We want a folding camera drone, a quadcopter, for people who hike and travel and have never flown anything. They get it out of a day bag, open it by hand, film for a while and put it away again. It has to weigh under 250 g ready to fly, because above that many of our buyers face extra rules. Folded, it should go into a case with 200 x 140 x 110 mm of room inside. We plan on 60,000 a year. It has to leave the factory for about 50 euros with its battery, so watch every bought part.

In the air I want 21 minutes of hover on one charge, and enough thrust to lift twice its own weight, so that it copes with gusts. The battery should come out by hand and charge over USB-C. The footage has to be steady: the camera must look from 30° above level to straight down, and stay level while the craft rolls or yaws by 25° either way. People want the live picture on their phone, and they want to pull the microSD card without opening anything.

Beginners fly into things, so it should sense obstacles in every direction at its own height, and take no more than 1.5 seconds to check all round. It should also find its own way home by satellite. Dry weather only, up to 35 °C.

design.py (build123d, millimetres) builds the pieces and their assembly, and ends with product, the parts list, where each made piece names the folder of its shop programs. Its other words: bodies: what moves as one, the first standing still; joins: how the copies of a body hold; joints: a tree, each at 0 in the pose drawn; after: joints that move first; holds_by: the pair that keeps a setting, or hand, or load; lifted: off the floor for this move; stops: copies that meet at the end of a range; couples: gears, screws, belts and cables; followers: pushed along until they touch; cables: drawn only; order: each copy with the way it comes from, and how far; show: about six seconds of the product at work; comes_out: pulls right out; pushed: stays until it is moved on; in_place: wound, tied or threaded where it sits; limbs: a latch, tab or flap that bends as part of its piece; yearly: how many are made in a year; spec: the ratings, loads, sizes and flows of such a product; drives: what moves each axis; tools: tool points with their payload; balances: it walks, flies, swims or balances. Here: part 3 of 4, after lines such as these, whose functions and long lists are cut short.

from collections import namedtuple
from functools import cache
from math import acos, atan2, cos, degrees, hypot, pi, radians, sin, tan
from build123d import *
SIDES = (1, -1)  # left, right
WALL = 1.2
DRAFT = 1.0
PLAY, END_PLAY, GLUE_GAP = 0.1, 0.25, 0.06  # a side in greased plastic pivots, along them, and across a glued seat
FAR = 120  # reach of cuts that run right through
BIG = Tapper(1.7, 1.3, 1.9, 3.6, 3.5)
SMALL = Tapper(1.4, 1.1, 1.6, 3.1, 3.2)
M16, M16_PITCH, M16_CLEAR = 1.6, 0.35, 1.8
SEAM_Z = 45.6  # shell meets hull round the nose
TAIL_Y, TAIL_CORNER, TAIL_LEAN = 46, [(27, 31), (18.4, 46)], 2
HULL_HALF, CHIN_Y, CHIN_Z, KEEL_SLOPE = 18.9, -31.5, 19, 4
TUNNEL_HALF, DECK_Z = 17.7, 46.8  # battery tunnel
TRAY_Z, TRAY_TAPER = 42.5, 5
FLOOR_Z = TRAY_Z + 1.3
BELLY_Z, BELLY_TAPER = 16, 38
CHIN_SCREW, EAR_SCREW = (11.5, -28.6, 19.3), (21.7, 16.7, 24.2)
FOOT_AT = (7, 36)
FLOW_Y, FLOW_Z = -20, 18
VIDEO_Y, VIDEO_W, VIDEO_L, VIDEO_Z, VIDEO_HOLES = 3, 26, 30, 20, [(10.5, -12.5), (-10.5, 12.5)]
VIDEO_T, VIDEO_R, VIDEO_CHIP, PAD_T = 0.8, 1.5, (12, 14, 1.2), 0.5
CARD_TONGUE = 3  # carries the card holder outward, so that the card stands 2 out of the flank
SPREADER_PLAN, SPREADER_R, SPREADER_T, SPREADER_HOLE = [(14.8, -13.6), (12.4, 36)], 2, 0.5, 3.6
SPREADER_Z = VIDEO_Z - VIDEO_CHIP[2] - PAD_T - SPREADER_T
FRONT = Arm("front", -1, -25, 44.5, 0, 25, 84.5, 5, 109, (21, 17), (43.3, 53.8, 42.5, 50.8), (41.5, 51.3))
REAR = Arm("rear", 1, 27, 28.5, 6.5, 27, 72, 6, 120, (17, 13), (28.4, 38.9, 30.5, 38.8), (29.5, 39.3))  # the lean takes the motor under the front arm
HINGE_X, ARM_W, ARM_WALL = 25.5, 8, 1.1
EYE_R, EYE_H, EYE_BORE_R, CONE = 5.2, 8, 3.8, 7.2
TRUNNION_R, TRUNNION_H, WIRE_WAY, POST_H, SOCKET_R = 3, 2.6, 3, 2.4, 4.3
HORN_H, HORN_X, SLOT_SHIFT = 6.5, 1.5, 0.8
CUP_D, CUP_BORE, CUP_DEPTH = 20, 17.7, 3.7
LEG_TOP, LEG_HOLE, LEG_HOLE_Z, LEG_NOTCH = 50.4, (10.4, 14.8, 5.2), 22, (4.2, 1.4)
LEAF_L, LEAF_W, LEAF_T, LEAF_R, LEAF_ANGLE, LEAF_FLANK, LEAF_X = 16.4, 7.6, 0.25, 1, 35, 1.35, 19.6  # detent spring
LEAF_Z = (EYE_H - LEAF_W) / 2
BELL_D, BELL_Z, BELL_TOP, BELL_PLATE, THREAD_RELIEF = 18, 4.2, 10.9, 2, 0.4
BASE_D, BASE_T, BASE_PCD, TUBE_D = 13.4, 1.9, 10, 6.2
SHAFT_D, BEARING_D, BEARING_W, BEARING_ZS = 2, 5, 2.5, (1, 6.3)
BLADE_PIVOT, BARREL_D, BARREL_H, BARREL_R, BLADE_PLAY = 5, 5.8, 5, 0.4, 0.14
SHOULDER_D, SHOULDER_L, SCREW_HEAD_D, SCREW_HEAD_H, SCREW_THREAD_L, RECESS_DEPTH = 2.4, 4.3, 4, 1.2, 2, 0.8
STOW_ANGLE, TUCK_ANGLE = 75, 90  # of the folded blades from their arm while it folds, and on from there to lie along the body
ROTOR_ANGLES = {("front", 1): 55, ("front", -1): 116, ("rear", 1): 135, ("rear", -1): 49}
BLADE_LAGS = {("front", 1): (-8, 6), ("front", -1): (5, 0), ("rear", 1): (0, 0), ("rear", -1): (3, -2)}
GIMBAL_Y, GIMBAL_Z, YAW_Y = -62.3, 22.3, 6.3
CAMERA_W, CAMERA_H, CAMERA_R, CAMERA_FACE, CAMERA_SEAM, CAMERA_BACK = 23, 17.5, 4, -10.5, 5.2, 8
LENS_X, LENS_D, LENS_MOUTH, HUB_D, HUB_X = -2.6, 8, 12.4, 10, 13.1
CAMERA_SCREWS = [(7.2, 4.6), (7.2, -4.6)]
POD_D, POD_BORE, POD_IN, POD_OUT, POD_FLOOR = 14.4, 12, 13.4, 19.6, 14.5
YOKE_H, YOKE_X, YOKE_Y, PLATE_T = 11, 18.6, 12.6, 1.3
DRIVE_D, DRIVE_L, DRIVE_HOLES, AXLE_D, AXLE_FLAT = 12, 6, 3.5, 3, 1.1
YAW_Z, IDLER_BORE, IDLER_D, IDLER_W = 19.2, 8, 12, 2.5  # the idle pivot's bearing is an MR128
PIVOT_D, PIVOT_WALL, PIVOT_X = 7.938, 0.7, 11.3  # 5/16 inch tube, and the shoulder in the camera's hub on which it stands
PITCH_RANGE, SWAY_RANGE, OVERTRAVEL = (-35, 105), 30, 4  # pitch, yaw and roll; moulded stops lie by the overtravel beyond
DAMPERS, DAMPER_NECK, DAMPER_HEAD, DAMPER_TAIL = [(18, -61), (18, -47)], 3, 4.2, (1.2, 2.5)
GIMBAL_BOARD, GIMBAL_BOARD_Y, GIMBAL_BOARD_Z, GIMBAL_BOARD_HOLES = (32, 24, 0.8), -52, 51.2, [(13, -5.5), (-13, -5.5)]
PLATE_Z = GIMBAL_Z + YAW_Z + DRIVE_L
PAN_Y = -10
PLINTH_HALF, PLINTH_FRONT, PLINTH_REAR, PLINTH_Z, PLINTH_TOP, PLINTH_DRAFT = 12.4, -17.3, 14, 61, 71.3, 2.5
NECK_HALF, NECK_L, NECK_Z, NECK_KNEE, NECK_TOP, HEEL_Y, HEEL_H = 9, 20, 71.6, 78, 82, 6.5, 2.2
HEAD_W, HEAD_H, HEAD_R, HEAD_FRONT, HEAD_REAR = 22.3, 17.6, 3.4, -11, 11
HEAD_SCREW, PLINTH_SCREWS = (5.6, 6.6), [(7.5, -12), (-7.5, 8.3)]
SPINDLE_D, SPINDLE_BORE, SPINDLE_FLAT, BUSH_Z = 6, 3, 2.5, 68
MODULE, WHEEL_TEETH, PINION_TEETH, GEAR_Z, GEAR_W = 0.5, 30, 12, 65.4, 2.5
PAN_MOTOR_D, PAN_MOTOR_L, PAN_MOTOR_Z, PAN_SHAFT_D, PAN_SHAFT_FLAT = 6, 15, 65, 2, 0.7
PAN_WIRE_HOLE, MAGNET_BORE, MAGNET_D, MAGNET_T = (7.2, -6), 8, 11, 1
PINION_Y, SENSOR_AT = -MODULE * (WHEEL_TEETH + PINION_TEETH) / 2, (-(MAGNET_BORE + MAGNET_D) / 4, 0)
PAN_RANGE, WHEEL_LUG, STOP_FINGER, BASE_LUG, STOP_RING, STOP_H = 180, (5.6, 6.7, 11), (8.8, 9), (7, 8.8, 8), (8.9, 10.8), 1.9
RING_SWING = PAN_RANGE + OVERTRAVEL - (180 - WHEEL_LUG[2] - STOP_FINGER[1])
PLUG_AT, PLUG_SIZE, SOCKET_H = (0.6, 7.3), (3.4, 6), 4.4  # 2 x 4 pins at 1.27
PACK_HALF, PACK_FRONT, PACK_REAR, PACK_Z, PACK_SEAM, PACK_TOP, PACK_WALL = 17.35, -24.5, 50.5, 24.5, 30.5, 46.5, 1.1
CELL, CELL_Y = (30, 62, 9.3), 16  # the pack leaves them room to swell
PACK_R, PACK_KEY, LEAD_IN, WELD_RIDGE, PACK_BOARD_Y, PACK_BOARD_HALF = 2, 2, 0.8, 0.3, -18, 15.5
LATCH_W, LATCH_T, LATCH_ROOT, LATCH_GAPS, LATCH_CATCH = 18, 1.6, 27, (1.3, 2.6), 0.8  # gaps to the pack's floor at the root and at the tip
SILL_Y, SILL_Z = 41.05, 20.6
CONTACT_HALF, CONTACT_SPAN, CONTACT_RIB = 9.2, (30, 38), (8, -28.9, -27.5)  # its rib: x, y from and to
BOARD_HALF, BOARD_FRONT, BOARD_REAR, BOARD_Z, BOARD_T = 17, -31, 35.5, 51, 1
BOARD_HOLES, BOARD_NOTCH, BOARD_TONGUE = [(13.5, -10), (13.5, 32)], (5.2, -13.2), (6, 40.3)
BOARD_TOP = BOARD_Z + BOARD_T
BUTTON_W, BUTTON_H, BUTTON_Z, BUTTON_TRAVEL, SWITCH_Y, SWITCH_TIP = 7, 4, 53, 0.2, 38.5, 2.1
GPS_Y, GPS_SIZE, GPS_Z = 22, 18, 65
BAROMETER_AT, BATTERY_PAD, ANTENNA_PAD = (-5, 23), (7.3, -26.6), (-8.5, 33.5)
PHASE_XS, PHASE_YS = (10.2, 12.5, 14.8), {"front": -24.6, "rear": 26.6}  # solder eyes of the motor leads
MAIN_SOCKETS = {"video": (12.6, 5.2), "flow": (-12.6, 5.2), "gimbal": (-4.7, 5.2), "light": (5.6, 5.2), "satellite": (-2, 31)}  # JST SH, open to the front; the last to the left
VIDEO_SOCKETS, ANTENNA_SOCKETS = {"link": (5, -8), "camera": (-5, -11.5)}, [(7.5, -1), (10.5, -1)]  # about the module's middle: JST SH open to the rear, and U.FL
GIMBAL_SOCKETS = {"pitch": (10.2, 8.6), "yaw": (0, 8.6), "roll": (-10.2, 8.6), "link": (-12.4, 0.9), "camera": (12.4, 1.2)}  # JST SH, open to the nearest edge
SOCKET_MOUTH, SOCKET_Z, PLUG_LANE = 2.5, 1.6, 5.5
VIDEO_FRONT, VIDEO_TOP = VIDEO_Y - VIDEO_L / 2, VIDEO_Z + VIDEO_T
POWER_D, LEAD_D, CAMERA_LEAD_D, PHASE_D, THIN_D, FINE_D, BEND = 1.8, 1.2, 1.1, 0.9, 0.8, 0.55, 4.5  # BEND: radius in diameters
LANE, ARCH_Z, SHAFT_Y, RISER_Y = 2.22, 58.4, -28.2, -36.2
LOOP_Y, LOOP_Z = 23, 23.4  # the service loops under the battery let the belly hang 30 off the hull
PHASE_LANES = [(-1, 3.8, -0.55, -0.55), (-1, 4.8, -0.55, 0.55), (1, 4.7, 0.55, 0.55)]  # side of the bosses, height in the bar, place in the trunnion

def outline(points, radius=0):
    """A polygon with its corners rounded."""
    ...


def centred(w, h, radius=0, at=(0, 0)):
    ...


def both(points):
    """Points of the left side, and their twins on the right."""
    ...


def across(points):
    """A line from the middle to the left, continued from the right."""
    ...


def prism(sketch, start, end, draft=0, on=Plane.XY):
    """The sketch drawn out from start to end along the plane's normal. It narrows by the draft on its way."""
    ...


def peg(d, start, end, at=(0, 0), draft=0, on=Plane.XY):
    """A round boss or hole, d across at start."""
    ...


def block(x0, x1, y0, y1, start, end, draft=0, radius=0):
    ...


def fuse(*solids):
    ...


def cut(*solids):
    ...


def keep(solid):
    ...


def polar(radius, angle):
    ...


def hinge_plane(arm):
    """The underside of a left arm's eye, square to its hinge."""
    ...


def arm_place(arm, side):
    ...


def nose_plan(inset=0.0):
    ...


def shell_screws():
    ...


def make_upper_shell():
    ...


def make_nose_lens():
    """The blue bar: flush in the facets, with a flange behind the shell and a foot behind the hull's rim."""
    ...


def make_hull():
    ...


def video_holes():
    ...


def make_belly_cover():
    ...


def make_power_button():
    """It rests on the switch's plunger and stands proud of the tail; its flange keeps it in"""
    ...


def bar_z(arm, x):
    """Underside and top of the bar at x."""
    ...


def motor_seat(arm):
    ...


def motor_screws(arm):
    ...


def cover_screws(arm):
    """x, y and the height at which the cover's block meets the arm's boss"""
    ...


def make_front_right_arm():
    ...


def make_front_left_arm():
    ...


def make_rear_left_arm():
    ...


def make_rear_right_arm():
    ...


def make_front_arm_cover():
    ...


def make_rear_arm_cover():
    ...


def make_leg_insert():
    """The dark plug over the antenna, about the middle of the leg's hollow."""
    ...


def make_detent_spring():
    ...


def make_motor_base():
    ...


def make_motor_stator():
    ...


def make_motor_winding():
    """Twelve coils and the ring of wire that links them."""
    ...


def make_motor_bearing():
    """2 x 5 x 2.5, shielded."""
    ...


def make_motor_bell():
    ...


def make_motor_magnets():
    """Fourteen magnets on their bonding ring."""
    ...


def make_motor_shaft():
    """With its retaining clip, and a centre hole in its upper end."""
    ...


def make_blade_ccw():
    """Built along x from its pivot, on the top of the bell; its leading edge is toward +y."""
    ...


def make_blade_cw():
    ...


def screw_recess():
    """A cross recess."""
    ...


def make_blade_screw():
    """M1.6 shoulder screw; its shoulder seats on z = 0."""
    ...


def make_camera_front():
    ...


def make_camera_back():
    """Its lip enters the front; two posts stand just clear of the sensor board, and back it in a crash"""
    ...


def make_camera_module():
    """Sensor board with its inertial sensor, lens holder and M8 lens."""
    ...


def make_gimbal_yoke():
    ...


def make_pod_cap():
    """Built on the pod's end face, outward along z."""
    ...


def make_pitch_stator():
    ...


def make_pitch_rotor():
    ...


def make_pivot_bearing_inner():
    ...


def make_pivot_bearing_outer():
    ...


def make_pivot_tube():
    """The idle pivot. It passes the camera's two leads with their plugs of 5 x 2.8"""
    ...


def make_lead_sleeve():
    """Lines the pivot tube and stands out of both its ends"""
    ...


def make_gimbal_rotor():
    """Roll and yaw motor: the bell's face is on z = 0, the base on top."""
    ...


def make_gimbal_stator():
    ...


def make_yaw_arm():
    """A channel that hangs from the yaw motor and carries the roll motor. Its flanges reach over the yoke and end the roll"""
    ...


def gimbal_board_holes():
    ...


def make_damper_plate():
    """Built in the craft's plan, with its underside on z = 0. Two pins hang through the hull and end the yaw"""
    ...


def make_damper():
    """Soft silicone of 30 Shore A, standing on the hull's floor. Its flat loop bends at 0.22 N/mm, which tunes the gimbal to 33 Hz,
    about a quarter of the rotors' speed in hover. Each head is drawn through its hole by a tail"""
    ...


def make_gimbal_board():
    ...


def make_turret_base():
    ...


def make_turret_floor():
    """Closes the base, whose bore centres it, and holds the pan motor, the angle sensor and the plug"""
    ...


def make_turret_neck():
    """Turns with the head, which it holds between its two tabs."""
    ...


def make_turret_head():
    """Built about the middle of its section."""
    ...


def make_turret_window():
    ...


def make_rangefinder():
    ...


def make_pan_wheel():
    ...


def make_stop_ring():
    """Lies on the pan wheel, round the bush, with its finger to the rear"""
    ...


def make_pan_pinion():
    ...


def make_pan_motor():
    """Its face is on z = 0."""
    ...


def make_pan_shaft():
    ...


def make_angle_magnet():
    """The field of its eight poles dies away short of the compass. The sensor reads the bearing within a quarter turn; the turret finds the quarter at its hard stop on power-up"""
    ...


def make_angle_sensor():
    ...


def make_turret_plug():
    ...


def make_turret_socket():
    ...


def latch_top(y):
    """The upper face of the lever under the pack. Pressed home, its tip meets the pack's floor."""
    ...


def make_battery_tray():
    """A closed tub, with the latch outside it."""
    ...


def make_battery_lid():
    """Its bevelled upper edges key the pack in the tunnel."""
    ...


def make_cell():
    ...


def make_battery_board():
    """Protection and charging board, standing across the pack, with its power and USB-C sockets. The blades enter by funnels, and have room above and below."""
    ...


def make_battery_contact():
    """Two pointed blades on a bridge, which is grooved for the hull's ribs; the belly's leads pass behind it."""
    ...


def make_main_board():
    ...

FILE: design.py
def make_power_switch():
    with BuildPart() as switch:
        add(prism(centred(3.5, 2.9), 0, 1.35))
        cut(block(-0.9, 0.9, 0.2 - BUTTON_TRAVEL, 2, 0.2, 1.15))
    return switch.part


def make_switch_plunger():
    with BuildPart() as plunger:
        add(block(-0.85, 0.85, 0.2, SWITCH_TIP, 0.25, 1.1))
    return plunger.part


def make_barometer_foam():
    """Keeps light and rotor wash off the barometer."""
    with BuildPart() as foam:
        add(prism(centred(5.5, 5.5, 0.5), 0, 3))
        cut(prism(centred(3, 3.2), 0, 1.2))
    return foam.part


def make_strain_relief():
    """Holds a motor's leads just above their solder joints."""
    with BuildPart() as bead:
        add(prism(centred(PHASE_XS[2] - PHASE_XS[0] + 2.2, 2.2, 1), 0, 1.8, 5))
        cut(*[peg(PHASE_D, 0, 2, (x - PHASE_XS[1], 0)) for x in PHASE_XS])
    return bead.part


def make_satellite_module():
    """Its patch antenna is up, on z = 0."""
    with BuildPart() as module:
        add(prism(centred(GPS_SIZE - 3, GPS_SIZE - 3, 1.5), 0, -4))
        fuse(prism(centred(GPS_SIZE, GPS_SIZE, 1), -4, -4.8), prism(centred(12, 10), -4.8, -6.3))
    return module.part


def make_video_module():
    """Its processor faces down, onto the heat spreader; card holder and sockets are on top, the holder on a tongue of the board."""
    edge = -VIDEO_W / 2 - CARD_TONGUE
    with BuildPart() as module:
        add(prism(centred(VIDEO_W, VIDEO_L, VIDEO_R), 0, VIDEO_T))
        fuse(block(edge, 1 - VIDEO_W / 2, -5.8, 5.8, 0, VIDEO_T))
        fuse(prism(centred(*VIDEO_CHIP[:2]), 0, -VIDEO_CHIP[2]), block(edge, edge + 11, -6, 6, VIDEO_T, VIDEO_T + 1.5))
        cut(*[peg(SMALL.clear, 0, VIDEO_T, at) for at in VIDEO_HOLES], block(-VIDEO_W, edge + 10, -5.6, 5.6, VIDEO_T + 0.2, VIDEO_T + 1.2))
        fuse(*[block(x - 3, x + 3, y - 1.8, y + SOCKET_MOUTH, VIDEO_T, VIDEO_T + 2.9) for x, y in VIDEO_SOCKETS.values()], *[peg(2, VIDEO_T, VIDEO_T + 1.25, at) for at in ANTENNA_SOCKETS])
    return module.part


def make_thermal_pad():
    with BuildPart() as pad:
        add(prism(centred(*VIDEO_CHIP[:2]), 0, PAD_T))
    return pad.part


def make_heat_spreader():
    """It covers the belly's floor, over the vents, and is black so that it radiates."""
    with BuildPart() as spreader:
        add(prism(outline(across(SPREADER_PLAN), SPREADER_R), 0, SPREADER_T))
        cut(*[peg(SPREADER_HOLE, 0, SPREADER_T, at) for at in both(video_holes())])
    return spreader.part


def make_flow_camera():
    with BuildPart() as camera:
        add(prism(centred(7.5, 7.5, 0.5), 0, 2.6))
        fuse(peg(5, 0, -1.2), prism(centred(10, 9, 1), 2.6, 3.4))
    return camera.part


@cache
def make_light_strip():
    """A flexible strip of blue diodes on the wall behind the lens."""
    with BuildPart() as strip:
        add(prism(nose_plan(3.9), FLOOR_Z, SEAM_Z + 2.4, DRAFT))
        cut(prism(nose_plan(4.58), FLOOR_Z, SEAM_Z + 3, DRAFT))
        keep(block(-20, 20, -FAR, 0, SEAM_Z - 0.2, FAR))
    return strip.part


def make_antenna():
    """A printed dipole, hanging from z = 0."""
    with BuildPart() as antenna:
        add(prism(centred(0.5, 3.2), 0, -20))
    return antenna.part


def make_foot():
    with BuildPart() as foot:
        add(Solid.make_cone(2.5, 3, 2, Plane.XY.offset(-2)))
    return foot.part


@cache
def make_tapping_screw(d, length):
    """Pan head, cross recess."""
    head_d, head_h = 1.9 * d, 0.83 * d
    with BuildPart() as screw:
        with BuildSketch(Plane.XZ):
            add(outline([(0, -length), (0.15, -length), (d / 2, 0.8 * d - length), (d / 2, 0), (head_d / 2, 0), (head_d / 2, 0.55 * head_h), (0.35 * head_d, head_h), (0, head_h)]))
        revolve(axis=Axis.Z)
        cut(prism(outline([(x * d / 2.4, y * d / 2.4) for x, y in screw_recess()]), head_h - 0.6, head_h))
    return screw.part


@cache
def make_machine_screw(length):
    """ISO 7045 M1.6."""
    with BuildPart() as screw:
        with BuildSketch(Plane.XZ):
            add(outline([(0, -length), (0.6, -length), (M16 / 2, 0.2 - length), (M16 / 2, 0), (M16, 0), (M16, 0.55), (1, 1.3), (0, 1.3)]))
        revolve(axis=Axis.Z)
        cut(prism(outline([(x * 0.7, y * 0.7) for x, y in screw_recess()]), 0.7, 1.3))
    return screw.part


# Where the links stand

CORNERS = [(arm, side) for arm in (FRONT, REAR) for side in SIDES]  # copies 1 to 4: front left, front right, rear left, rear right
CLOCKWISE, ANTICLOCKWISE = (CORNERS[0], CORNERS[3]), (CORNERS[1], CORNERS[2])
GIMBAL = Pos(0, GIMBAL_Y, GIMBAL_Z)
TURRET = Pos(0, PAN_Y)
HEAD = TURRET * Pos(0, 0, NECK_TOP + HEAD_H / 2)
ROLL_DRIVE = GIMBAL * Pos(0, YOKE_Y + PLATE_T, 0) * Rot(X=-90)
YAW_DRIVE = GIMBAL * Pos(0, YAW_Y, YAW_Z)
PIVOT = GIMBAL * Pos(-POD_FLOOR, 0, 0) * Rot(Y=-90)
PIVOT_TUBE = GIMBAL * Pos(-PIVOT_X, 0, 0) * Rot(Y=-90)
PINION = TURRET * Pos(0, PINION_Y, PAN_MOTOR_Z)
FROM_BELOW, FROM_BEHIND = Rot(X=180), Rot(X=-90)


def on_arm(arm, side, x, y, z):
    """A place on an arm, given as on the unmirrored one."""
    return arm_place(arm, side) * Pos(x, side * arm.end * y, z)


def motor_place(arm, side):
    return on_arm(arm, side, arm.reach, arm.offset, motor_seat(arm))


def rotor_place(arm, side):
    return Pos(motor_place(arm, side).position) * Rot(Z=ROTOR_ANGLES[arm.name, side])


def blade_lags(arm, side):
    return BLADE_LAGS[arm.name, side]


def blade_places(corners):
    return [rotor_place(*corner) * Rot(Z=turn) * Pos(BLADE_PIVOT, 0, BELL_TOP) * Rot(Z=lag)
            for corner in corners for turn, lag in zip((0, 180), blade_lags(*corner))]


def leg_place(side, z):
    return on_arm(FRONT, side, FRONT.reach + (LEG_HOLE[0] + LEG_HOLE[1]) / 2, FRONT.offset, z)


def spring_place(arm, side):
    return Pos(side * LEAF_X, arm.y, arm.z) * Rot(X=arm.lean) * Pos(0, 0, LEAF_Z) * Rot(Z=90 - 90 * side)


if __name__ == "__main__":
    long_screw, short_screw = make_tapping_screw(BIG.d, 6), make_tapping_screw(BIG.d, 5)
    small_screw, small_long_screw = make_tapping_screw(SMALL.d, 4), make_tapping_screw(SMALL.d, 5)
    motor_screw = make_machine_screw(3)
    blade_cw, front_cover, rear_cover, antenna, foot, cell = make_blade_cw(), make_front_arm_cover(), make_rear_arm_cover(), make_antenna(), make_foot(), make_cell()
    drive_screws = both([(DRIVE_HOLES, 0)])
    assembly = Compound(children=[
        Location() * make_hull(),  # Hull-1
        Location() * make_upper_shell(),  # Upper shell-1
        Location() * make_belly_cover(),  # Belly cover-1
        Location() * make_nose_lens(),  # Nose lens-1
        Location() * make_light_strip(),  # Light strip-1
        Pos(0, 0, BUTTON_Z) * make_power_button(),  # Power button-1
        *[Pos(x, y, BELLY_Z) * foot for x, y in both([FOOT_AT])],  # Foot pad
        *[Pos(x, y, z - WALL) * FROM_BELOW * long_screw for x, y, z in shell_screws()],  # Shell screw
        *[Pos(x, y, z - WALL) * FROM_BELOW * long_screw for x, y, z in both([CHIN_SCREW, EAR_SCREW])],  # Belly screw

        arm_place(FRONT, 1) * make_front_left_arm(),  # Front left arm-1
        arm_place(FRONT, -1) * make_front_right_arm(),  # Front right arm-1
        arm_place(REAR, 1) * make_rear_left_arm(),  # Rear left arm-1
        arm_place(REAR, -1) * make_rear_right_arm(),  # Rear right arm-1
        *[on_arm(FRONT, side, 0, FRONT.offset, 0) * front_cover for side in SIDES],  # Front arm cover
        *[on_arm(REAR, side, 0, REAR.offset, 0) * rear_cover for side in SIDES],  # Rear arm cover
        *[on_arm(arm, side, x, y, z - 1.1) * FROM_BELOW * small_screw for arm, side in CORNERS for x, y, z in cover_screws(arm)],  # Cover screw
        *[leg_place(side, LEG_TOP - 0.3) * make_leg_insert() for side in SIDES],  # Leg insert
        *[leg_place(side, LEG_TOP - 6) * Pos(LEG_HOLE[0] / 2 - LEG_HOLE[1] / 2 + 0.56, 0) * antenna for side in SIDES],  # Antenna
        *[spring_place(*corner) * make_detent_spring() for corner in CORNERS],  # Detent spring

        *[motor_place(*corner) * make_motor_base() for corner in CORNERS],  # Motor base
        *[motor_place(*corner) * make_motor_stator() for corner in CORNERS],  # Motor stator
        *[motor_place(*corner) * make_motor_winding() for corner in CORNERS],  # Motor winding
        *[motor_place(*corner) * Pos(0, 0, z) * make_motor_bearing() for corner in CORNERS for z in BEARING_ZS],  # Motor bearing
        *[rotor_place(*corner) * make_motor_bell() for corner in CORNERS],  # Motor bell
        *[rotor_place(*corner) * make_motor_magnets() for corner in CORNERS],  # Motor magnets
        *[rotor_place(*corner) * make_motor_shaft() for corner in CORNERS],  # Motor shaft
        *[on_arm(arm, side, x, y, motor_seat(arm) - WALL) * FROM_BELOW * motor_screw for arm, side in CORNERS for x, y in motor_screws(arm)],  # Motor screw
        *[place * blade_cw for place in blade_places(CLOCKWISE)],  # Blade CW
        *[place * make_blade_ccw() for place in blade_places(ANTICLOCKWISE)],  # Blade CCW
        *[place * make_blade_screw() for place in blade_places(CORNERS)],  # Blade screw

        *[Pos(x, y, FLOOR_Z) * make_damper() for x, y in both(DAMPERS)],  # Damper
        Pos(0, 0, PLATE_Z) * make_damper_plate(),  # Damper plate-1
        Pos(0, GIMBAL_BOARD_Y, GIMBAL_BOARD_Z) * make_gimbal_board(),  # Gimbal board-1
        *[Pos(x, y, GIMBAL_BOARD_Z + GIMBAL_BOARD[2]) * small_screw for x, y in gimbal_board_holes()],  # Gimbal board screw
        YAW_DRIVE * make_gimbal_stator(),  # Yaw stator-1
        YAW_DRIVE * make_gimbal_rotor(),  # Yaw rotor-1
        GIMBAL * make_yaw_arm(),  # Yaw arm-1
        ROLL_DRIVE * make_gimbal_stator(),  # Roll stator-1
        ROLL_DRIVE * make_gimbal_rotor(),  # Roll rotor-1
        *[drive * Pos(x, y, DRIVE_L + PLATE_T) * motor_screw for drive in (YAW_DRIVE, ROLL_DRIVE) for x, y in drive_screws],  # Stator screw
        *[drive * Pos(x, y, -PLATE_T) * FROM_BELOW * motor_screw for drive in (YAW_DRIVE, ROLL_DRIVE) for x, y in drive_screws],  # Rotor screw
        GIMBAL * make_gimbal_yoke(),  # Gimbal yoke-1
        *[GIMBAL * Pos(side * POD_OUT, 0, 0) * Rot(Y=side * 90) * make_pod_cap() for side in SIDES],  # Pod cap
        GIMBAL * make_pitch_stator(),  # Pitch stator-1
        GIMBAL * make_pitch_rotor(),  # Pitch rotor-1
        PIVOT * make_pivot_bearing_outer(),  # Pivot bearing outer ring-1
        PIVOT * make_pivot_bearing_inner(),  # Pivot bearing inner ring-1
        PIVOT_TUBE * make_pivot_tube(),  # Pivot tube-1
        PIVOT_TUBE * make_lead_sleeve(),  # Lead sleeve-1
        GIMBAL * make_camera_front(),  # Camera front-1
        GIMBAL * make_camera_back(),  # Camera back-1
        GIMBAL * make_camera_module(),  # Camera module-1
        *[GIMBAL * Pos(x, CAMERA_SEAM - 0.3, z) * FROM_BEHIND * small_long_screw for x, z in CAMERA_SCREWS],  # Camera screw

        TURRET * make_turret_base(),  # Turret base-1
        TURRET * make_turret_floor(),  # Turret floor-1
        *[TURRET * Pos(x, y, PLINTH_Z) * FROM_BELOW * small_long_screw for x, y in PLINTH_SCREWS],  # Turret floor screw
        TURRET * make_turret_neck(),  # Turret neck-1
        HEAD * make_turret_head(),  # Turret head-1
        HEAD * make_turret_window(),  # Turret window-1
        HEAD * make_rangefinder(),  # Rangefinder-1
        *[TURRET * Pos(x, y, NECK_TOP - WALL) * FROM_BELOW * small_long_screw for x, y in both([HEAD_SCREW])],  # Turret head screw
        TURRET * Pos(0, 0, GEAR_Z) * make_pan_wheel(),  # Pan wheel-1
        TURRET * Pos(0, 0, GEAR_Z + GEAR_W + PLAY) * make_stop_ring(),  # Stop ring-1
        TURRET * Pos(0, 0, GEAR_Z) * make_angle_magnet(),  # Angle magnet-1
        TURRET * Pos(*SENSOR_AT, GEAR_Z - 2) * make_angle_sensor(),  # Angle sensor-1
        TURRET * Pos(0, PINION_Y, GEAR_Z) * Rot(Z=90) * make_pan_pinion(),  # Pan pinion-1
        PINION * Pos(0, 0, -0.9) * make_pan_motor(),  # Pan motor-1
        PINION * Pos(0, 0, -0.9) * Rot(Z=90) * make_pan_shaft(),  # Pan motor shaft-1
        TURRET * Pos(*PLUG_AT) * make_turret_plug(),  # Turret plug-1
        TURRET * Pos(*PLUG_AT, BOARD_TOP) * make_turret_socket(),  # Turret socket-1

        Pos(0, 0, BOARD_Z) * make_main_board(),  # Main board-1
        *[Pos(x, y, BOARD_TOP) * short_screw for x, y in both(BOARD_HOLES)],  # Board screw
        *[Pos(side * PHASE_XS[1], PHASE_YS[arm.name], BOARD_TOP) * make_strain_relief() for arm, side in CORNERS],  # Strain relief
        Pos(*BAROMETER_AT, BOARD_TOP) * make_barometer_foam(),  # Barometer foam-1
        Pos(0, SWITCH_Y, BOARD_TOP) * make_power_switch(),  # Power switch-1
        Pos(0, SWITCH_Y, BOARD_TOP) * make_switch_plunger(),  # Switch plunger-1
        Pos(0, GPS_Y, GPS_Z) * make_satellite_module(),  # Satellite module-1
        Pos(0, 0, SPREADER_Z) * make_heat_spreader(),  # Heat spreader-1
        Pos(0, VIDEO_Y, SPREADER_Z + SPREADER_T) * make_thermal_pad(),  # Thermal pad-1
        Pos(0, VIDEO_Y, VIDEO_Z) * make_video_module(),  # Video module-1
        *[Pos(x, y, VIDEO_TOP) * small_screw for x, y in video_holes()],  # Video screw
        Pos(0, FLOW_Y, FLOW_Z) * make_flow_camera(),  # Flow camera-1
        Location() * make_battery_contact(),  # Battery contact-1
        Location() * make_battery_tray(),  # Battery tray-1
        Location() * make_battery_lid(),  # Battery lid-1
        Location() * make_battery_board(),  # Battery board-1
        *[Pos(0, CELL_Y, PACK_Z + PACK_WALL + k * CELL[2]) * cell for k in range(2)],  # Cell
    ])


def made(name, material="ABS", finish="white plastic", **more):
    return name, {"folder": name.lower().replace(" ", "_"), "material": material, "finish": finish, **more}


def bought(name, what, finish=None, material=None, grams=None, **more):
    given = {"bought": what, "finish": finish, "material": material, "grams": grams, **more}
    return name, {key: value for key, value in given.items() if value is not None}


def tapped(points, start, end):
    return [{"male": False, "d": M16, "pitch": M16_PITCH, "from": [x, y, start], "to": [x, y, end]} for x, y in points]


BLACK = "#161616 plastic"
MOTOR = "brushless outrunner motor 1503, 7.4 V, 2500 rpm/V, 30 W"
PITCH_MOTOR, ROLL_MOTOR, YAW_MOTOR = (f"brushless gimbal motor {size}, 5 V, 0.5 W, with ball bearings and Hall angle sensor, for {axis}" for size, axis in (("12 x 4", "pitch"), ("12 x 6", "roll"), ("12 x 6", "yaw")))
PAN_MOTOR = "planetary gear motor 6 mm, 3.3 V, 0.2 W, 60:1, 250 rpm"
SWITCH = "side-push tactile switch EVQP7C 3.5 x 2.9, 12 V, 50 mA"
IDLER = "ball bearing MR128, 8 x 12 x 2.5"
DRIVE_THREADS = both([(DRIVE_HOLES, 0)])

PIECES = dict([
    *[made(name) for name in ("Hull", "Upper shell", "Belly cover", "Power button", "Front left arm", "Front right arm", "Rear left arm", "Rear right arm", "Front arm cover", "Rear arm cover",
                              "Turret base", "Turret floor", "Turret neck", "Turret head", "Battery tray", "Battery lid")],
    *[made(name, finish=BLACK) for name in ("Leg insert", "Camera front", "Camera back", "Pod cap")],
    *[made(name, "PC-ABS", BLACK) for name in ("Damper plate", "Yaw arm", "Gimbal yoke")],
    *[made(name, "PA6", "#222222 plastic") for name in ("Blade CW", "Blade CCW")],
    made("Nose lens", "PC", "#0a5cff plastic"),
    made("Turret window", "PC", "#060606 plastic"),
    *[made(name, "PA6", "#e8e2c8 plastic") for name in ("Pan wheel", "Pan pinion", "Stop ring")],
    made("Damper", "silicone", "grey rubber"),
    made("Detent spring", "stainless spring steel 301", "stainless steel", flexible=True),
    made("Blade screw", "cold-heading steel C10C", "nickel", threads=[{"male": True, "d": M16, "pitch": M16_PITCH, "from": [0, 0, 0], "to": [0, 0, -SCREW_THREAD_L]}]),
    made("Pivot tube", "aluminium 6061-T6", "aluminium"),
    made("Heat spreader", "aluminium 5052-H32", "black anodised aluminium"),
    made("Main board", "FR4", "#14213d plastic"),
    made("Gimbal board", "FR4", "#14213d plastic"),
    bought("Motor base", MOTOR, "aluminium", "aluminium", 0.8, threads=tapped([polar(BASE_PCD / 2, angle) for angle in (0, 120, 240)], 0, BASE_T)),
    bought("Motor stator", MOTOR, "blackened steel", "steel", 1.8),
    bought("Motor winding", MOTOR, "copper", "copper", 1.6),
    bought("Motor bearing", MOTOR, "steel", "steel", 0.2),
    bought("Motor bell", MOTOR, "chrome", "steel", 3.1, threads=tapped(both([(BLADE_PIVOT, 0)]), BELL_TOP - THREAD_RELIEF, BELL_TOP - BELL_PLATE)),
    bought("Motor magnets", MOTOR, "blackened steel", "steel", 1.0),
    bought("Motor shaft", MOTOR, "steel", "steel", 0.3),
    *[bought(f"{axis} stator", what, "blackened steel", "aluminium", 1.3, threads=tapped(DRIVE_THREADS, DRIVE_L, 3.6)) for axis, what in (("Yaw", YAW_MOTOR), ("Roll", ROLL_MOTOR))],
    *[bought(f"{axis} rotor", what, "blackened steel", "aluminium", 1.1, threads=tapped(DRIVE_THREADS, 0, 2.4)) for axis, what in (("Yaw", YAW_MOTOR), ("Roll", ROLL_MOTOR))],
    bought("Pitch stator", PITCH_MOTOR, "blackened steel", "aluminium", 1.3),
    bought("Pitch rotor", PITCH_MOTOR, "blackened steel", "steel", 0.7),
    bought("Pivot bearing outer ring", IDLER, "steel", "steel", 0.45),
    bought("Pivot bearing inner ring", IDLER, "steel", "steel", 0.25),
    bought("Camera module", "camera module 4K with M8 lens and inertial sensor, 3.3 V, 0.4 W", "#0c2a26 plastic", "plastic", 1.4),
    bought("Rangefinder", "laser rangefinder module, class 1, 3.3 V, 0.2 W", "#101418 plastic", "plastic", 3),
    bought("Pan motor", PAN_MOTOR, "steel", "steel", 1.2),
    bought("Pan motor shaft", PAN_MOTOR, "steel", "steel", 0.1),
    bought("Angle magnet", "bonded ferrite ring magnet 8 x 11 x 1, 0.25 T, 8 poles on its face", "dark grey plastic", "ferrite", 0.16),
    bought("Angle sensor", "off-axis Hall angle sensor on carrier, 10 to 40 mT, 12 bit, I2C, 3.3 V", "black plastic", "plastic", 0.05),
    bought("Turret plug", "keyed plug 2 x 4 pins, 1.27 mm, 1 A", "black plastic", "PA6", 0.3),
    bought("Turret socket", "keyed socket 2 x 4 pins, 1.27 mm, 1 A", "black plastic", "PA6", 0.2),
    bought("Power switch", SWITCH, "steel", "plastic", 0.05),
    bought("Switch plunger", SWITCH, "black plastic", "plastic", 0.01),
    bought("Satellite module", "GPS receiver module with patch antenna and compass, 3.3 V, 0.15 W", "#c9b79c plastic", "ceramic", 4.5),
    bought("Video module", "5 GHz Wi-Fi video module with push-pull microSD slot on a tongue of 3 mm, 5 V, 1.5 W", "#1d5c34 plastic", "FR4", 3),
    bought("Thermal pad", "silicone thermal pad 12 x 14 x 0.5, 3 W/mK, self-adhesive", "grey rubber", "silicone", 0.2),
    bought("Flow camera", "optical flow camera module, 3.3 V, 0.1 W", "black plastic", "plastic", 0.6),
    bought("Light strip", "flexible LED strip, blue, 5 V, 0.2 W, self-adhesive", "#4aa3ff plastic", "plastic", 0.2),
    bought("Antenna", "printed dipole antenna 5 GHz, self-adhesive", "black plastic", "FR4", 0.1),
    bought("Battery contact", "battery blade connector, 2 poles, 20 A", "black plastic", "PA6", 1.2),
    bought("Battery board", "2S protection and USB-C charging board with thermistor and blade socket, 7.4 V, 20 A, cut-off at 35 A", "#1d5c34 plastic", "FR4", 3),
    bought("Cell", "lithium polymer pouch cell 933062, 3.7 V, 1800 mAh, 15 C", "aluminium", "aluminium", 35),
    bought("Lead sleeve", "polyimide sleeve 6.5 x 0.12, cut to length", "#b8742a plastic", "plastic", 0.02),
    bought("Strain relief", "bead of peelable resin that clamps three leads to the board", "black plastic", "plastic", 0.03),
    bought("Barometer foam", "open-cell foam cap, self-adhesive", "dark grey rubber", "foam", 0.02),
    bought("Foot pad", "FOOT 6x2"),
    *[bought(name, f"TAPPING {size}") for size, names in (("1.7x6", ("Shell screw", "Belly screw")), ("1.7x5", ("Board screw",)), ("1.4x4", ("Cover screw", "Gimbal board screw", "Video screw")),
                                                          ("1.4x5", ("Camera screw", "Turret floor screw", "Turret head screw"))) for name in names],
    *[bought(name, "ISO7045 M1.6x3") for name in ("Motor screw", "Stator screw", "Rotor screw")],
])


# Cables. A way is a list of corners, each (body, point); every corner is rounded as far as its legs allow

def cable(d, colour, way):
    bodies, corners = [body for body, _ in way], [Vector(at) for _, at in way]
    legs = [b - a for a, b in zip(corners, corners[1:])]
    wanted = [0, *(max(0.6, BEND * d * tan(radians(a.get_angle(b)) / 2)) for a, b in zip(legs, legs[1:])), 0]
    fits = [1, *(min(1, 0.98 * leg.length / (a + b or 1)) for leg, a, b in zip(legs, wanted, wanted[1:])), 1]
    stops = [(bodies[0], corners[0], legs[0])]
    for k in range(1, len(corners) - 1):
        reach = wanted[k] * min(fits[k:k + 2])
        stops += [(bodies[k], corners[k] + leg.normalized() * reach * sign, leg) for leg, sign in ((legs[k - 1], -1), (legs[k], 1))]
    stops.append((bodies[-1], corners[-1], legs[-1]))
    ends = (corners[0], corners[-1])
    kept = [stops[0], *(stop for stop, after in zip(stops[1:], stops[2:]) if min((stop[1] - other).length for other in (after[1], *ends)) > 0.4), stops[-1]]
    return {"d": d, "finish": f"{colour} rubber",
            "through": [[body, [round(value, 2) for value in at], [round(value, 3) for value in leg.normalized()]] for body, at, leg in kept]}


def on(body, *points, place=Location()):
    return [(body, (place * Pos(*at)).position) for at in points]


def in_trunnion(arm, side, dx, dy):
    """x and y of a lead in the trunnion's bore: dx outward, dy rearward of its middle."""
    centre = hinge_plane(arm).from_local_coords((0, 0, EYE_H + TRUNNION_H / 2))
    return side * (centre.X + dx), centre.Y + dy


def through_arm(k, first, lane, level, dx, dy):
    """From the cup along the channel, beside the bosses, and up the trunnion. lane: -1 or 1, the side of the bosses; level: the height over the bar's underside."""
    arm, side = CORNERS[k]
    y, body = arm.offset + lane * LANE, f"{TAGS[k]} arm"
    x_in, y_in = in_trunnion(arm, side, dx, dy)
    rise = arm.z + POST_H + level - 2.9
    inside = [*first, (arm.reach - 17, y, bar_z(arm, arm.reach - 17)[0] + level), (arm.step[1] + 4, y, bar_z(arm, arm.step[1])[0] + level),
              (0.8 * arm.offset + 1.2 - 0.3 * lane, arm.offset + 0.9 * lane - 0.3, rise)]
    way = [(body, on_arm(arm, side, *at).position) for at in inside] + on(body, (x_in, y_in, rise))
    way, y_out = way + on("frame", (x_in, y_in, arm.z + EYE_H + (1.2 if arm is FRONT else 4.0))), y_in + arm.end * (SLOT_SHIFT + 0.2)
    if arm is FRONT:
        return way, (x_in, y_out)
    return way + on("frame", (x_in - side * 4.6, y_out, DECK_Z + 0.4)), (x_in - side * 4.6, y_out)


def phase_lead(k, phase):
    arm, side = CORNERS[k]
    lane, level, dx, dy = PHASE_LANES[phase]
    seat, y = motor_seat(arm), arm.offset + (phase - 1) * 1.1
    way, (x, y) = through_arm(k, [(arm.reach - 4.6, y, seat + 3.6), (arm.reach - 7, y, seat + 3), (arm.reach - 10.6, y, seat - 0.4)], lane, level, dx, dy * -arm.end)
    pad_x, pad_y, arch = side * PHASE_XS[phase], PHASE_YS[arm.name], ARCH_Z - 0.3 * phase
    return cable(PHASE_D, ("red", "yellow", "black")[phase], way + on("frame", (x, y, arch), (pad_x, pad_y, arch), (pad_x, pad_y, BOARD_TOP)))


def down_to_belly(x, loop):
    """Down behind the battery contact, and back under the battery."""
    return on("frame", (x, SHAFT_Y, LOOP_Z), (x, FLOW_Y, LOOP_Z), *loop)


def loop_to_video(name, side):
    """Along the belly's side, round, and forward into a socket of the video module."""
    x, y = VIDEO_SOCKETS[name]
    lane, mouth, z = side * (VIDEO_W / 2 - 0.6), VIDEO_Y + y + SOCKET_MOUTH, VIDEO_TOP + SOCKET_Z
    return [(lane, VIDEO_FRONT + 2, LOOP_Z), (lane, LOOP_Y, LOOP_Z), (side * LEAD_D, LOOP_Y, LOOP_Z), (x, mouth + 4, LOOP_Z), (x, mouth, z)]


def antenna_lead(k):
    arm, side = CORNERS[k]
    seat, ring = motor_seat(arm), CUP_BORE / 2 - 1
    round_cup = [(arm.reach + x, arm.offset + y, seat + 2.6) for x, y in (polar(ring + 0.3, angle) for angle in (32, 65, 100, 135))]
    first = [(arm.reach + LEG_HOLE[0] + 1.1, arm.offset, LEG_TOP - 6), (arm.reach + LEG_HOLE[0] + 1.3, arm.offset, seat + 0.5), (arm.reach + ring - 0.1, arm.offset, seat + 1.3),
             *round_cup, (arm.reach - ring, arm.offset + 2.1, seat + 1.4), (arm.reach - 11, arm.offset + LANE, seat - 1.8)]
    way, (x, y) = through_arm(k, first, 1, 3.7, 0.55, -0.55)
    (x_end, y_end), turn, low = ANTENNA_SOCKETS[k], LOOP_Y - 2 + 1.5 * k, VIDEO_TOP + 0.9
    end = [(side * 1.1, VIDEO_FRONT, LOOP_Z), (side * 1.1, VIDEO_FRONT + 6, low), (side * 1.1, turn, low), (x_end, turn, low), (x_end, VIDEO_Y + y_end + 1, low)]
    return cable(THIN_D, "grey", way + on("frame", (x, y, ARCH_Z + 0.6), (side * 14, SHAFT_Y + 1.4, ARCH_Z + 0.6), (side * 1.1, SHAFT_Y, ARCH_Z)) + down_to_belly(side * 1.1, end))


def main_socket(name):
    x, y = MAIN_SOCKETS[name]
    x, y = (x + SOCKET_MOUTH, y) if name == "satellite" else (x, y - SOCKET_MOUTH)
    return x, y, BOARD_TOP + SOCKET_Z


def gimbal_socket(name):
    x, y = GIMBAL_SOCKETS[name]
    x, y = (x, y + SOCKET_MOUTH) if name in ("pitch", "yaw", "roll") else (x + SOCKET_MOUTH * x / abs(x), y)
    return x, GIMBAL_BOARD_Y + y, GIMBAL_BOARD_Z + GIMBAL_BOARD[2] + SOCKET_Z


def module_lead(name, side, end):
    x, y, z = main_socket(name)
    way = on("frame", (x, y, z), (x, y - PLUG_LANE - 2, z), (side * 7, -15, z + 1), (side * 4.4, SHAFT_Y + 5.6, z + 1), (side * 3.6, SHAFT_Y, z + 1))
    return cable(LEAD_D, "white", way + end)


def up_to_gimbal_board(name, aside, foot):
    x, y, z = gimbal_socket(name)
    return on("frame", (x + aside, RISER_Y, foot), (x + aside, RISER_Y, z), (x + aside, y, z))

def out_of_camera(z):
    """Through the pivot tube, round in the right pod and along the yoke's groove."""
    lane = -POD_FLOOR - IDLER_W - 1.1
    return on("camera", (LENS_X - 2, 0, z), place=GIMBAL) + on("yoke", (lane, -1.5, z), (lane, YOKE_Y + PLATE_T + 5, z), place=GIMBAL)


def gimbal_motor_leads(colour, aside):
    """Each motor has two three-core leads side by side: its phases and its angle sensor. The pitch motor's have a loop for yaw and roll."""
    lane, roll_y = (POD_FLOOR + YOKE_X) / 2 - 0.4, YOKE_Y + PLATE_T + 4.6 + aside
    ways = {"yaw": on("frame", (aside, YAW_Y + DRIVE_D / 2, YAW_Z + 4.8), place=GIMBAL),
            "roll": on("yaw link", (-DRIVE_D / 2, roll_y, 0), (aside - 13.5, roll_y, 0), (aside - 14.5, 21, 9), place=GIMBAL),
            "pitch": on("yoke", (lane, DRIVE_D / 2, aside), (lane, YOKE_Y + PLATE_T + 3, aside), place=GIMBAL)
            + on("frame", (lane - 1, RISER_Y + 1, GIMBAL_Z + 1 + aside), (1.5 + aside, RISER_Y + 1, GIMBAL_Z + 3 + aside), (1.5 + aside, RISER_Y + 1, GIMBAL_Z + 12 - aside),
                 (GIMBAL_SOCKETS["pitch"][0] + aside, RISER_Y, GIMBAL_Z + 14 - aside))}
    return [cable(THIN_D, colour, way + up_to_gimbal_board(name, aside, PLATE_Z - 1.2 if name == "yaw" else TRAY_Z - 1)) for name, way in ways.items()]


def gimbal_leads():
    x, y, z = gimbal_socket("camera")
    link, tail = gimbal_socket("link"), main_socket("gimbal")
    return [
        *gimbal_motor_leads("black", 0.45), *gimbal_motor_leads("grey", -0.45),
        cable(THIN_D, "black", out_of_camera(0.6) + on("frame", (-15, RISER_Y + 2.5, GIMBAL_Z + 3), (-1.5, RISER_Y + 2.5, GIMBAL_Z + 10), (-7, RISER_Y + 1.5, TRAY_Z - 4), (-5, RISER_Y, TRAY_Z + 1),
                                                       (-5, RISER_Y - 1.5, z - 4), (x + 5, RISER_Y - 1.5, z - 3), (x + 5, y, z), (x, y, z))),
        # A bundle of fourteen micro-coaxial cores carries the video
        cable(CAMERA_LEAD_D, "black", out_of_camera(-0.45) + on("frame", (-12, RISER_Y - 2, GIMBAL_Z + 9), (-2, RISER_Y - 2, GIMBAL_Z + 9), (0, RISER_Y - 2, CHIN_Z + 1.6), (0, SHAFT_Y - 0.8, CHIN_Z + 1.6), (0, FLOW_Y - 5.5, PACK_Z - 2.2),
                                                                (0, FLOW_Y, PACK_Z - 2.2), *loop_to_video("camera", -1))),
        cable(LEAD_D, "white", on("frame", link, (link[0] - 5, link[1], link[2]), (link[0] - 5, RISER_Y - 2, z + 1), (tail[0], CHIN_Y - 1, z + 2), (tail[0], -12, z + 2), (tail[0], tail[1] - PLUG_LANE - 2, tail[2]), tail)),
    ]


def turret_leads():
    plug_x, plug_y = PLUG_AT
    plug_front, low = plug_y - PLUG_SIZE[1] / 2, PLINTH_Z + WALL + 0.7
    return [
        cable(THIN_D, "black", on("turret", (0, -0.05, NECK_TOP + 7), (0, 3, NECK_TOP + 7), (0, 3, NECK_TOP - 2), (0, 0, NECK_Z + 3), place=TURRET)
              + on("frame", (0, 0, low), (plug_x, plug_front, low), place=TURRET)),
        cable(THIN_D, "white", on("frame", (SENSOR_AT[0], 2, GEAR_Z - 1.7), (SENSOR_AT[0], plug_y, low + 0.4), (plug_x - PLUG_SIZE[0] / 2, plug_y, low + 0.4), place=TURRET)),
        *[cable(FINE_D, colour, on("frame", (PAN_MOTOR_D / 2, PINION_Y - dy, PLINTH_Z - 4.5), (PAN_WIRE_HOLE[0] + dy, PAN_WIRE_HOLE[1], PLINTH_Z - 4), (PAN_WIRE_HOLE[0] + dy, PAN_WIRE_HOLE[1], low + 1),
                                   (PAN_WIRE_HOLE[0] + dy, plug_y + dy, low + 1), (plug_x + PLUG_SIZE[0] / 2, plug_y + dy, low + 0.4), place=TURRET)) for colour, dy in (("red", -0.4), ("blue", 0.4))],
    ]


def body_leads():
    light, satellite = main_socket("light"), main_socket("satellite")
    pack_face, tab_y, flow_z = PACK_BOARD_Y + 1, CELL_Y - CELL[1] / 2, FLOW_Z + 3
    return [
        *[cable(POWER_D, colour, on("frame", (side * BATTERY_PAD[0], BATTERY_PAD[1], CONTACT_SPAN[1]), (side * BATTERY_PAD[0], BATTERY_PAD[1], BOARD_Z))) for colour, side in (("red", 1), ("black", -1))],
        *[cable(POWER_D, colour, on("battery", (x, tab_y, z), (x, pack_face, z))) for colour, x, z in
          (("black", -5, PACK_Z + 6), ("white", 5, PACK_Z + 6), ("white", 5, PACK_TOP - 6), ("red", -5, PACK_TOP - 6))],
        module_lead("video", 1, down_to_belly(3.6, loop_to_video("link", 1))),
        module_lead("flow", -1, on("frame", (-3.6, SHAFT_Y, flow_z + 1.6), (-5.5, FLOW_Y - 2.5, flow_z + 1.4), (-10.5, FLOW_Y - 1, flow_z), (-10.5, VIDEO_FRONT - 1.6, flow_z), (11, VIDEO_FRONT - 1.6, flow_z),
                                   (11, FLOW_Y - 3.5, flow_z), (5, FLOW_Y - 3.5, flow_z))),
        # This loop lets the shell lift off far enough to unplug it
        cable(LEAD_D, "white", on("frame", (-3, GPS_Y - 5, GPS_Z - 5.6), (-3, 7, GPS_Z - 7), (7.5, 7, GPS_Z - 8), (7.5, 17, satellite[2] + 2), (7.5, satellite[1], satellite[2]), satellite)),
        *[cable(FINE_D, colour, on("frame", (19.9, -67.2, SEAM_Z + 1 + dz), (22, -65.6, SEAM_Z + 1 + dz), (21.4, -63.6, SEAM_Z + 5.2 + dz), (20, -54, SEAM_Z + 10.4 + dz), (17, -42, SEAM_Z + 11.4 + dz),
                                   (light[0], CHIN_Y, light[2] + 2 + dz), (light[0], -12, light[2] + 2 + dz), (light[0], light[1] - PLUG_LANE - 2, light[2] + dz), (light[0], light[1], light[2] + dz))) for colour, dz in (("red", 0.35), ("black", -0.35))],
        cable(FINE_D, "grey", on("frame", (*ANTENNA_PAD, BOARD_TOP), (*ANTENNA_PAD, BOARD_TOP + 5), (-13, 28, BOARD_TOP + 9), (-13, 9, BOARD_TOP + 10))),  # quarter-wave whip
    ]


def copies(name, *numbers):
    return [f"{name}-{number}" for number in numbers or (1,)]


def nth(name, corner, each=1):
    """The copies that belong to one corner, where each corner has so many."""
    return copies(name, *range(corner * each + 1, (corner + 1) * each + 1))


def one(*names):
    return [f"{name}-1" for name in names]


def point(place, x=0.0, y=0.0, z=0.0):
    return [round(value, 2) for value in (place * Pos(x, y, z)).position]


def put(what, way, travel=30, **more):
    return {"put": what, "from": list(way), "travel": travel, **more}


def hinge(name, on, moves, at, axis, **more):
    return {"name": name, "type": "hinge", "on": on, "moves": moves, "at": list(at), "axis": list(axis), **more}


UP, DOWN, AHEAD, BEHIND, LEFT, RIGHT = (0, 0, 1), (0, 0, -1), (0, -1, 0), (0, 1, 0), (1, 0, 0), (-1, 0, 0)
TAGS = [f"{arm.name} {'left' if side > 0 else 'right'}" for arm, side in CORNERS]
ARMS = [f"{tag.capitalize()} arm-1" for tag in TAGS]
COVERS = copies("Front arm cover", 1, 2) + copies("Rear arm cover", 1, 2)
BLADES = [copies("Blade CW", 1, 2), copies("Blade CCW", 1, 2), copies("Blade CCW", 3, 4), copies("Blade CW", 3, 4)]
STATORS = [nth("Motor base", k) + nth("Motor stator", k) + nth("Motor winding", k) + nth("Motor bearing", k, 2) for k in range(4)]
ROTORS = [nth("Motor bell", k) + nth("Motor magnets", k) + nth("Motor shaft", k) for k in range(4)]
IN_LEG = [nth("Antenna", k) + nth("Leg insert", k) if arm is FRONT else [] for k, (arm, side) in enumerate(CORNERS)]
BLADE_SWING = {True: [-134, 130], False: [-130, 134]}  # a blade swings until it meets its twin
LATCH_BEND = round(degrees(atan2(LATCH_GAPS[1], PACK_REAR - LATCH_ROOT)), 1)


def hinge_axis(arm):
    return [round(value, 4) for value in hinge_plane(arm).z_dir]


def blades_at(k, angle):
    """The two blades of rotor k swung toward each other, from straight."""
    return {f"{TAGS[k]} blade {n}": way * angle - lag for n, way, lag in zip((1, 2), SIDES, blade_lags(*CORNERS[k]))}


def stowed(k):
    """Rotor k turned and its blades swung together, so that they trail as the arm folds."""
    arm, side = CORNERS[k]
    heading = arm_place(arm, side).orientation.Z + side * arm.end * STOW_ANGLE
    turn = (heading - 90 - ROTOR_ANGLES[arm.name, side] + 180) % 360 - 180
    return {f"{TAGS[k]} rotor": round(turn), **blades_at(k, 90)}


def before_fold(k):
    """The rear arms fold first."""
    return stowed(k) if CORNERS[k][0] is REAR else {**stowed(k + 2), f"{TAGS[k + 2]} fold": REAR.fold, **stowed(k)}


def corner_bodies(k):
    return {f"{TAGS[k]} arm": [ARMS[k], COVERS[k], *nth("Cover screw", k, 2), *IN_LEG[k], *STATORS[k], *nth("Motor screw", k, 3)],
            f"{TAGS[k]} rotor": [*ROTORS[k], *nth("Blade screw", k, 2)],
            **{f"{TAGS[k]} blade {n + 1}": [blade] for n, blade in enumerate(BLADES[k])}}


def corner_joints(k):
    (arm, side), tag = CORNERS[k], TAGS[k]
    return [hinge(f"{tag} fold", "frame", f"{tag} arm", (side * HINGE_X, arm.y, arm.z), [-side * arm.end * value for value in hinge_axis(arm)],
                  range=[0, arm.fold], after=before_fold(k), holds_by=[*nth("Detent spring", k), ARMS[k]], lifted=True),
            hinge(f"{tag} rotor", f"{tag} arm", f"{tag} rotor", point(motor_place(arm, side)), UP),
            *[hinge(f"{tag} blade {n}", f"{tag} rotor", f"{tag} blade {n}", point(place), UP, range=[end - lag for end in BLADE_SWING[CORNERS[k] in CLOCKWISE]], holds_by="load")
              for n, place, lag in zip((1, 2), blade_places([CORNERS[k]]), blade_lags(arm, side))]]


def arm_steps(k):
    return {"group": TAGS[k], "steps": [put([ARMS[k]], UP), *[put([copy], UP) for copy in IN_LEG[k]], put(STATORS[k] + ROTORS[k], UP, 15),
                                        put(nth("Motor screw", k, 3), DOWN, 12), put([COVERS[k]], DOWN, 50), put(nth("Cover screw", k, 2), DOWN, 12)]}


def spinning(turns):
    return {f"{tag} rotor": -360 * turns if corner in CLOCKWISE else 360 * turns for tag, corner in zip(TAGS, CORNERS)}


def all_stowed(turns):
    return {name: value + spinning(turns).get(name, 0) for k in range(4) for name, value in stowed(k).items()}


product = {
    "name": "Folding camera quadcopter",
    "yearly": 60000,
    "balances": True,
    "pieces": PIECES,
    "bodies": {
        "frame": ["Hull-1"],
        **{name: members for k in range(4) for name, members in corner_bodies(k).items()},
        "yaw link": one("Yaw rotor", "Yaw arm", "Roll stator") + copies("Rotor screw", 1, 2) + copies("Stator screw", 3, 4),
        "yoke": one("Roll rotor", "Gimbal yoke", "Pitch stator", "Pivot bearing outer ring") + copies("Rotor screw", 3, 4) + copies("Pod cap", 1, 2),
        "camera": one("Camera front", "Camera back", "Camera module", "Pitch rotor", "Pivot tube", "Lead sleeve", "Pivot bearing inner ring") + copies("Camera screw", 1, 2),
        "turret": one("Turret neck", "Turret head", "Turret window", "Rangefinder", "Pan wheel", "Angle magnet") + copies("Turret head screw", 1, 2),
        "stop ring": one("Stop ring"),
        "pinion": one("Pan pinion", "Pan motor shaft"),
        "battery": one("Battery tray", "Battery lid", "Battery board") + copies("Cell", 1, 2),
        "button": one("Power button", "Switch plunger"),
    },
    "joins": [
        *[[*one(a, b), "glue"] for a, b in (
            ("Light strip", "Hull"), ("Barometer foam", "Main board"), ("Satellite module", "Upper shell"), ("Flow camera", "Belly cover"), ("Thermal pad", "Heat spreader"), ("Pitch stator", "Gimbal yoke"),
            ("Pivot tube", "Pivot bearing inner ring"), ("Turret window", "Turret head"), ("Rangefinder", "Turret window"), ("Pan motor", "Turret floor"),
            ("Angle sensor", "Turret floor"), ("Angle magnet", "Pan wheel"), ("Turret plug", "Turret floor"), ("Cell", "Battery tray"), ("Battery board", "Battery tray"),
            ("Pivot tube", "Camera front"), ("Lead sleeve", "Pivot tube"), ("Pivot bearing outer ring", "Gimbal yoke"))],
        [*one("Camera module", "Camera front"), "glue"],  # epoxy on the four ribs, so that image sensor and gyro have no play
        # Flats carry the torque; the glue only keeps these on
        *[[*one(a, b), "glue"] for a, b in (("Pitch rotor", "Camera front"), ("Pan wheel", "Turret neck"), ("Pan pinion", "Pan motor shaft"))],
        *[[bead, "Main board-1", "glue"] for bead in copies("Strain relief", 1, 2, 3, 4)],
        *[[*one(part, "Main board"), "solder"] for part in ("Power switch", "Turret socket")],
        *[[copy, ARMS[k], "glue"] for k in range(4) for copy in IN_LEG[k]],
        *[[cap, "Gimbal yoke-1", "glue"] for cap in copies("Pod cap", 1, 2)],
        *[[foot, "Belly cover-1", "glue"] for foot in copies("Foot pad", 1, 2)],
        *[[damper, holder, "snap"] for damper in copies("Damper", 1, 2, 3, 4) for holder in one("Hull", "Damper plate")],
        ["Cell-2", "Cell-1", "glue"],
        ["Battery lid-1", "Battery tray-1", "weld"],  # ultrasonic
        ["Turret base-1", "Upper shell-1", "snap"],
    ],
    "joints": [
        *[joint for k in range(4) for joint in corner_joints(k)],
        hinge("gimbal yaw", "frame", "yaw link", point(YAW_DRIVE), UP, range=[-SWAY_RANGE, SWAY_RANGE]),
        hinge("gimbal roll", "yaw link", "yoke", point(ROLL_DRIVE), BEHIND, range=[-SWAY_RANGE, SWAY_RANGE]),
        hinge("camera pitch", "yoke", "camera", point(GIMBAL), LEFT, range=list(PITCH_RANGE)),
        hinge("turret pan", "frame", "turret", point(TURRET, z=NECK_Z), UP, range=[-PAN_RANGE, PAN_RANGE]),
        hinge("stop ring", "frame", "stop ring", point(TURRET, z=BUSH_Z), UP, range=[-RING_SWING, RING_SWING]),
        hinge("pan pinion", "frame", "pinion", point(PINION), UP),
        {"name": "battery", "type": "slide", "on": "frame", "moves": "battery", "at": [0, PACK_REAR, PACK_SEAM], "axis": list(BEHIND), "range": [0, PACK_REAR - PACK_FRONT],
         "comes_out": True, "after": {"latch": LATCH_BEND - 1}, "holds_by": one("Battery tray", "Belly cover"), "lifted": True},
        {"name": "power button", "type": "slide", "on": "frame", "moves": "button", "at": [0, TAIL_Y, BUTTON_Z], "axis": list(AHEAD), "range": [0, BUTTON_TRAVEL]},
    ],
    "limbs": [{"name": "latch", "of": "Battery tray-1", "box": [[-LATCH_W / 2 - 1, LATCH_ROOT, SILL_Z - 2], [LATCH_W / 2 + 1, PACK_REAR + 1, PACK_Z - 0.5]],
               "at": [0, LATCH_ROOT, latch_top(LATCH_ROOT)[1] - LATCH_T / 2], "axis": list(LEFT), "range": [0, LATCH_BEND]}],
    "stops": [
        *[{"joint": f"{tag} fold", "at": 0, "between": [copy, "Hull-1"]} for tag, copy in zip(TAGS, ARMS)],
        *[{"joint": f"{tag} fold", "at": arm.fold, "between": [copy, "Upper shell-1" if arm is FRONT else "Hull-1"]} for tag, copy, (arm, side) in zip(TAGS, ARMS, CORNERS)],
        *[{"joint": "stop ring", "at": side * RING_SWING, "between": one("Stop ring", "Turret base")} for side in SIDES],
        {"joint": "power button", "at": BUTTON_TRAVEL, "between": one("Switch plunger", "Power switch")},
    ],
    "couples": [{"follows": "pan pinion", "drive": "turret pan", "ratio": -WHEEL_TEETH / PINION_TEETH, "between": one("Pan pinion", "Pan wheel")}],
    "followers": [{"joint": "stop ring", "between": one("Stop ring", "Pan wheel"), "pushed": True}],
    "drives": [
        *[{"joint": f"{tag} rotor", "by": nth("Motor stator", k) + nth("Motor bell", k), "rated": 0.008, "peak": 0.015, "speed": 84000} for k, tag in enumerate(TAGS)],
        *[{"joint": joint, "by": one(f"{axis} stator", f"{axis} rotor"), "rated": 0.001, "peak": 0.002, "speed": 100}
          for joint, axis in (("gimbal yaw", "Yaw"), ("gimbal roll", "Roll"), ("camera pitch", "Pitch"))],
        {"joint": "turret pan", "by": one("Pan motor", "Pan motor shaft"), "rated": 0.003, "peak": 0.008, "speed": 600},
    ],
    "tools": [{"on": "Camera module-1", "at": point(GIMBAL, LENS_X, CAMERA_FACE), "payload_kg": 0}],
    # Rails: 7.4 V from the pack through its blades and two leads to the main board. The pack's own board cuts off at a short (35 A), when empty and when hot.
    #   A shunt of 1 milliohm tells the controller the pack's current: it ramps the throttle to stay under 18 A, and cuts a motor that stalls.
    #   5 V, 2 A and 3.3 V, 2 A come from two converters on the main board. The power button only signals to them, and carries no motor current.
    # 7.4 V: four sensorless speed controllers of 8 A, each with six transistors of 12 A and three leads through its arm to a motor of 4 A, which its rotor's wash cools.
    # 5 V: video module (its lead, the camera's lead, two antenna leads), light strip (two wires, switched), gimbal board (link lead).
    #   That board has three bridges of 5 A; each gimbal motor has a lead for its phases and one for its angle sensor, and one lead reaches the camera's inertial sensor.
    # 3.3 V: controller, radio, satellite module and flow camera (a lead each), and through the turret's plug the pan motor on a bridge of 1.8 A, and the rangefinder and the angle sensor on a fuse and a bus of their own.
    "cables": [*[phase_lead(k, phase) for k in range(4) for phase in range(3)], *map(antenna_lead, range(2)), *gimbal_leads(), *turret_leads(), *body_leads()],
    "order": [
        *[arm_steps(k) for k in range(4)],
        {"group": "camera", "steps": [put(one("Camera front"), UP), put(one("Camera module"), BEHIND), put(one("Camera back"), BEHIND), put(copies("Camera screw", 1, 2), BEHIND)]},
        {"group": "yoke", "steps": [
            put(one("Gimbal yoke"), UP), put(one("Roll stator", "Roll rotor"), BEHIND), put(copies("Rotor screw", 3, 4), AHEAD),
            put(one("Pivot bearing outer ring", "Pivot bearing inner ring"), RIGHT), put(["@camera"], AHEAD), put(one("Pitch stator", "Pitch rotor"), LEFT),
            put(one("Pivot tube"), RIGHT), put(one("Lead sleeve"), RIGHT), put(["Pod cap-1"], LEFT), put(["Pod cap-2"], RIGHT)]},
        {"group": "gimbal", "steps": [
            put(one("Yaw arm"), UP), put(one("Yaw stator", "Yaw rotor"), UP), put(copies("Rotor screw", 1, 2), DOWN), put(["@yoke"], AHEAD, 40), put(copies("Stator screw", 3, 4), BEHIND)]},
        {"group": "sensor head", "steps": [put(one("Turret window"), UP), put(one("Rangefinder"), BEHIND), put(one("Turret head"), BEHIND)]},
        {"group": "neck", "steps": [put(one("Turret neck"), UP), put(["@sensor head"], AHEAD), put(copies("Turret head screw", 1, 2), DOWN)]},
        {"group": "pan wheel", "steps": [put(one("Pan wheel"), UP), put(one("Angle magnet"), DOWN)]},
        {"group": "pan drive", "steps": [
            put(one("Turret floor"), UP), put(one("Pan motor", "Pan motor shaft"), DOWN), put(one("Pan pinion", "Angle sensor"), UP), put(one("Turret plug"), DOWN)]},
        {"group": "turret", "steps": [
            put(one("Turret base"), UP), put(["@neck"], UP), put(one("Stop ring"), DOWN), put(["@pan wheel"], DOWN), put(["@pan drive"], DOWN), put(copies("Turret floor screw", 1, 2), DOWN)]},
        {"group": "main board", "steps": [put(one("Main board"), UP), put(one("Power switch", "Switch plunger"), UP), put(one("Turret socket", "Barometer foam"), UP)]},
        {"group": "shell", "steps": [put(one("Upper shell"), UP), put(one("Satellite module"), DOWN, 40)]},
        {"group": "belly", "steps": [
            put(one("Belly cover"), UP), put(one("Flow camera", "Heat spreader"), UP), put(one("Thermal pad"), UP), put(one("Video module"), UP), put(copies("Video screw", 1, 2), UP), put(copies("Foot pad", 1, 2), DOWN)]},
        {"group": "battery", "steps": [put(one("Battery tray"), UP), put(one("Battery board", "Cell"), UP), put(["Cell-2"], UP), put(one("Battery lid"), UP)]},
        put(one("Hull"), UP),
        put(one("Battery contact"), DOWN),
        put(copies("Damper", 1, 2, 3, 4) + one("Light strip", "Nose lens") + copies("Detent spring", 1, 2, 3, 4), UP),
        put(one("Damper plate"), UP),
        put(["@gimbal"], DOWN, 40),
        put(copies("Stator screw", 1, 2), UP),
        put(one("Gimbal board"), UP),
        put(["@main board"], UP),
        put(copies("Gimbal board screw", 1, 2) + copies("Board screw", 1, 2, 3, 4) + one("Power button"), UP),
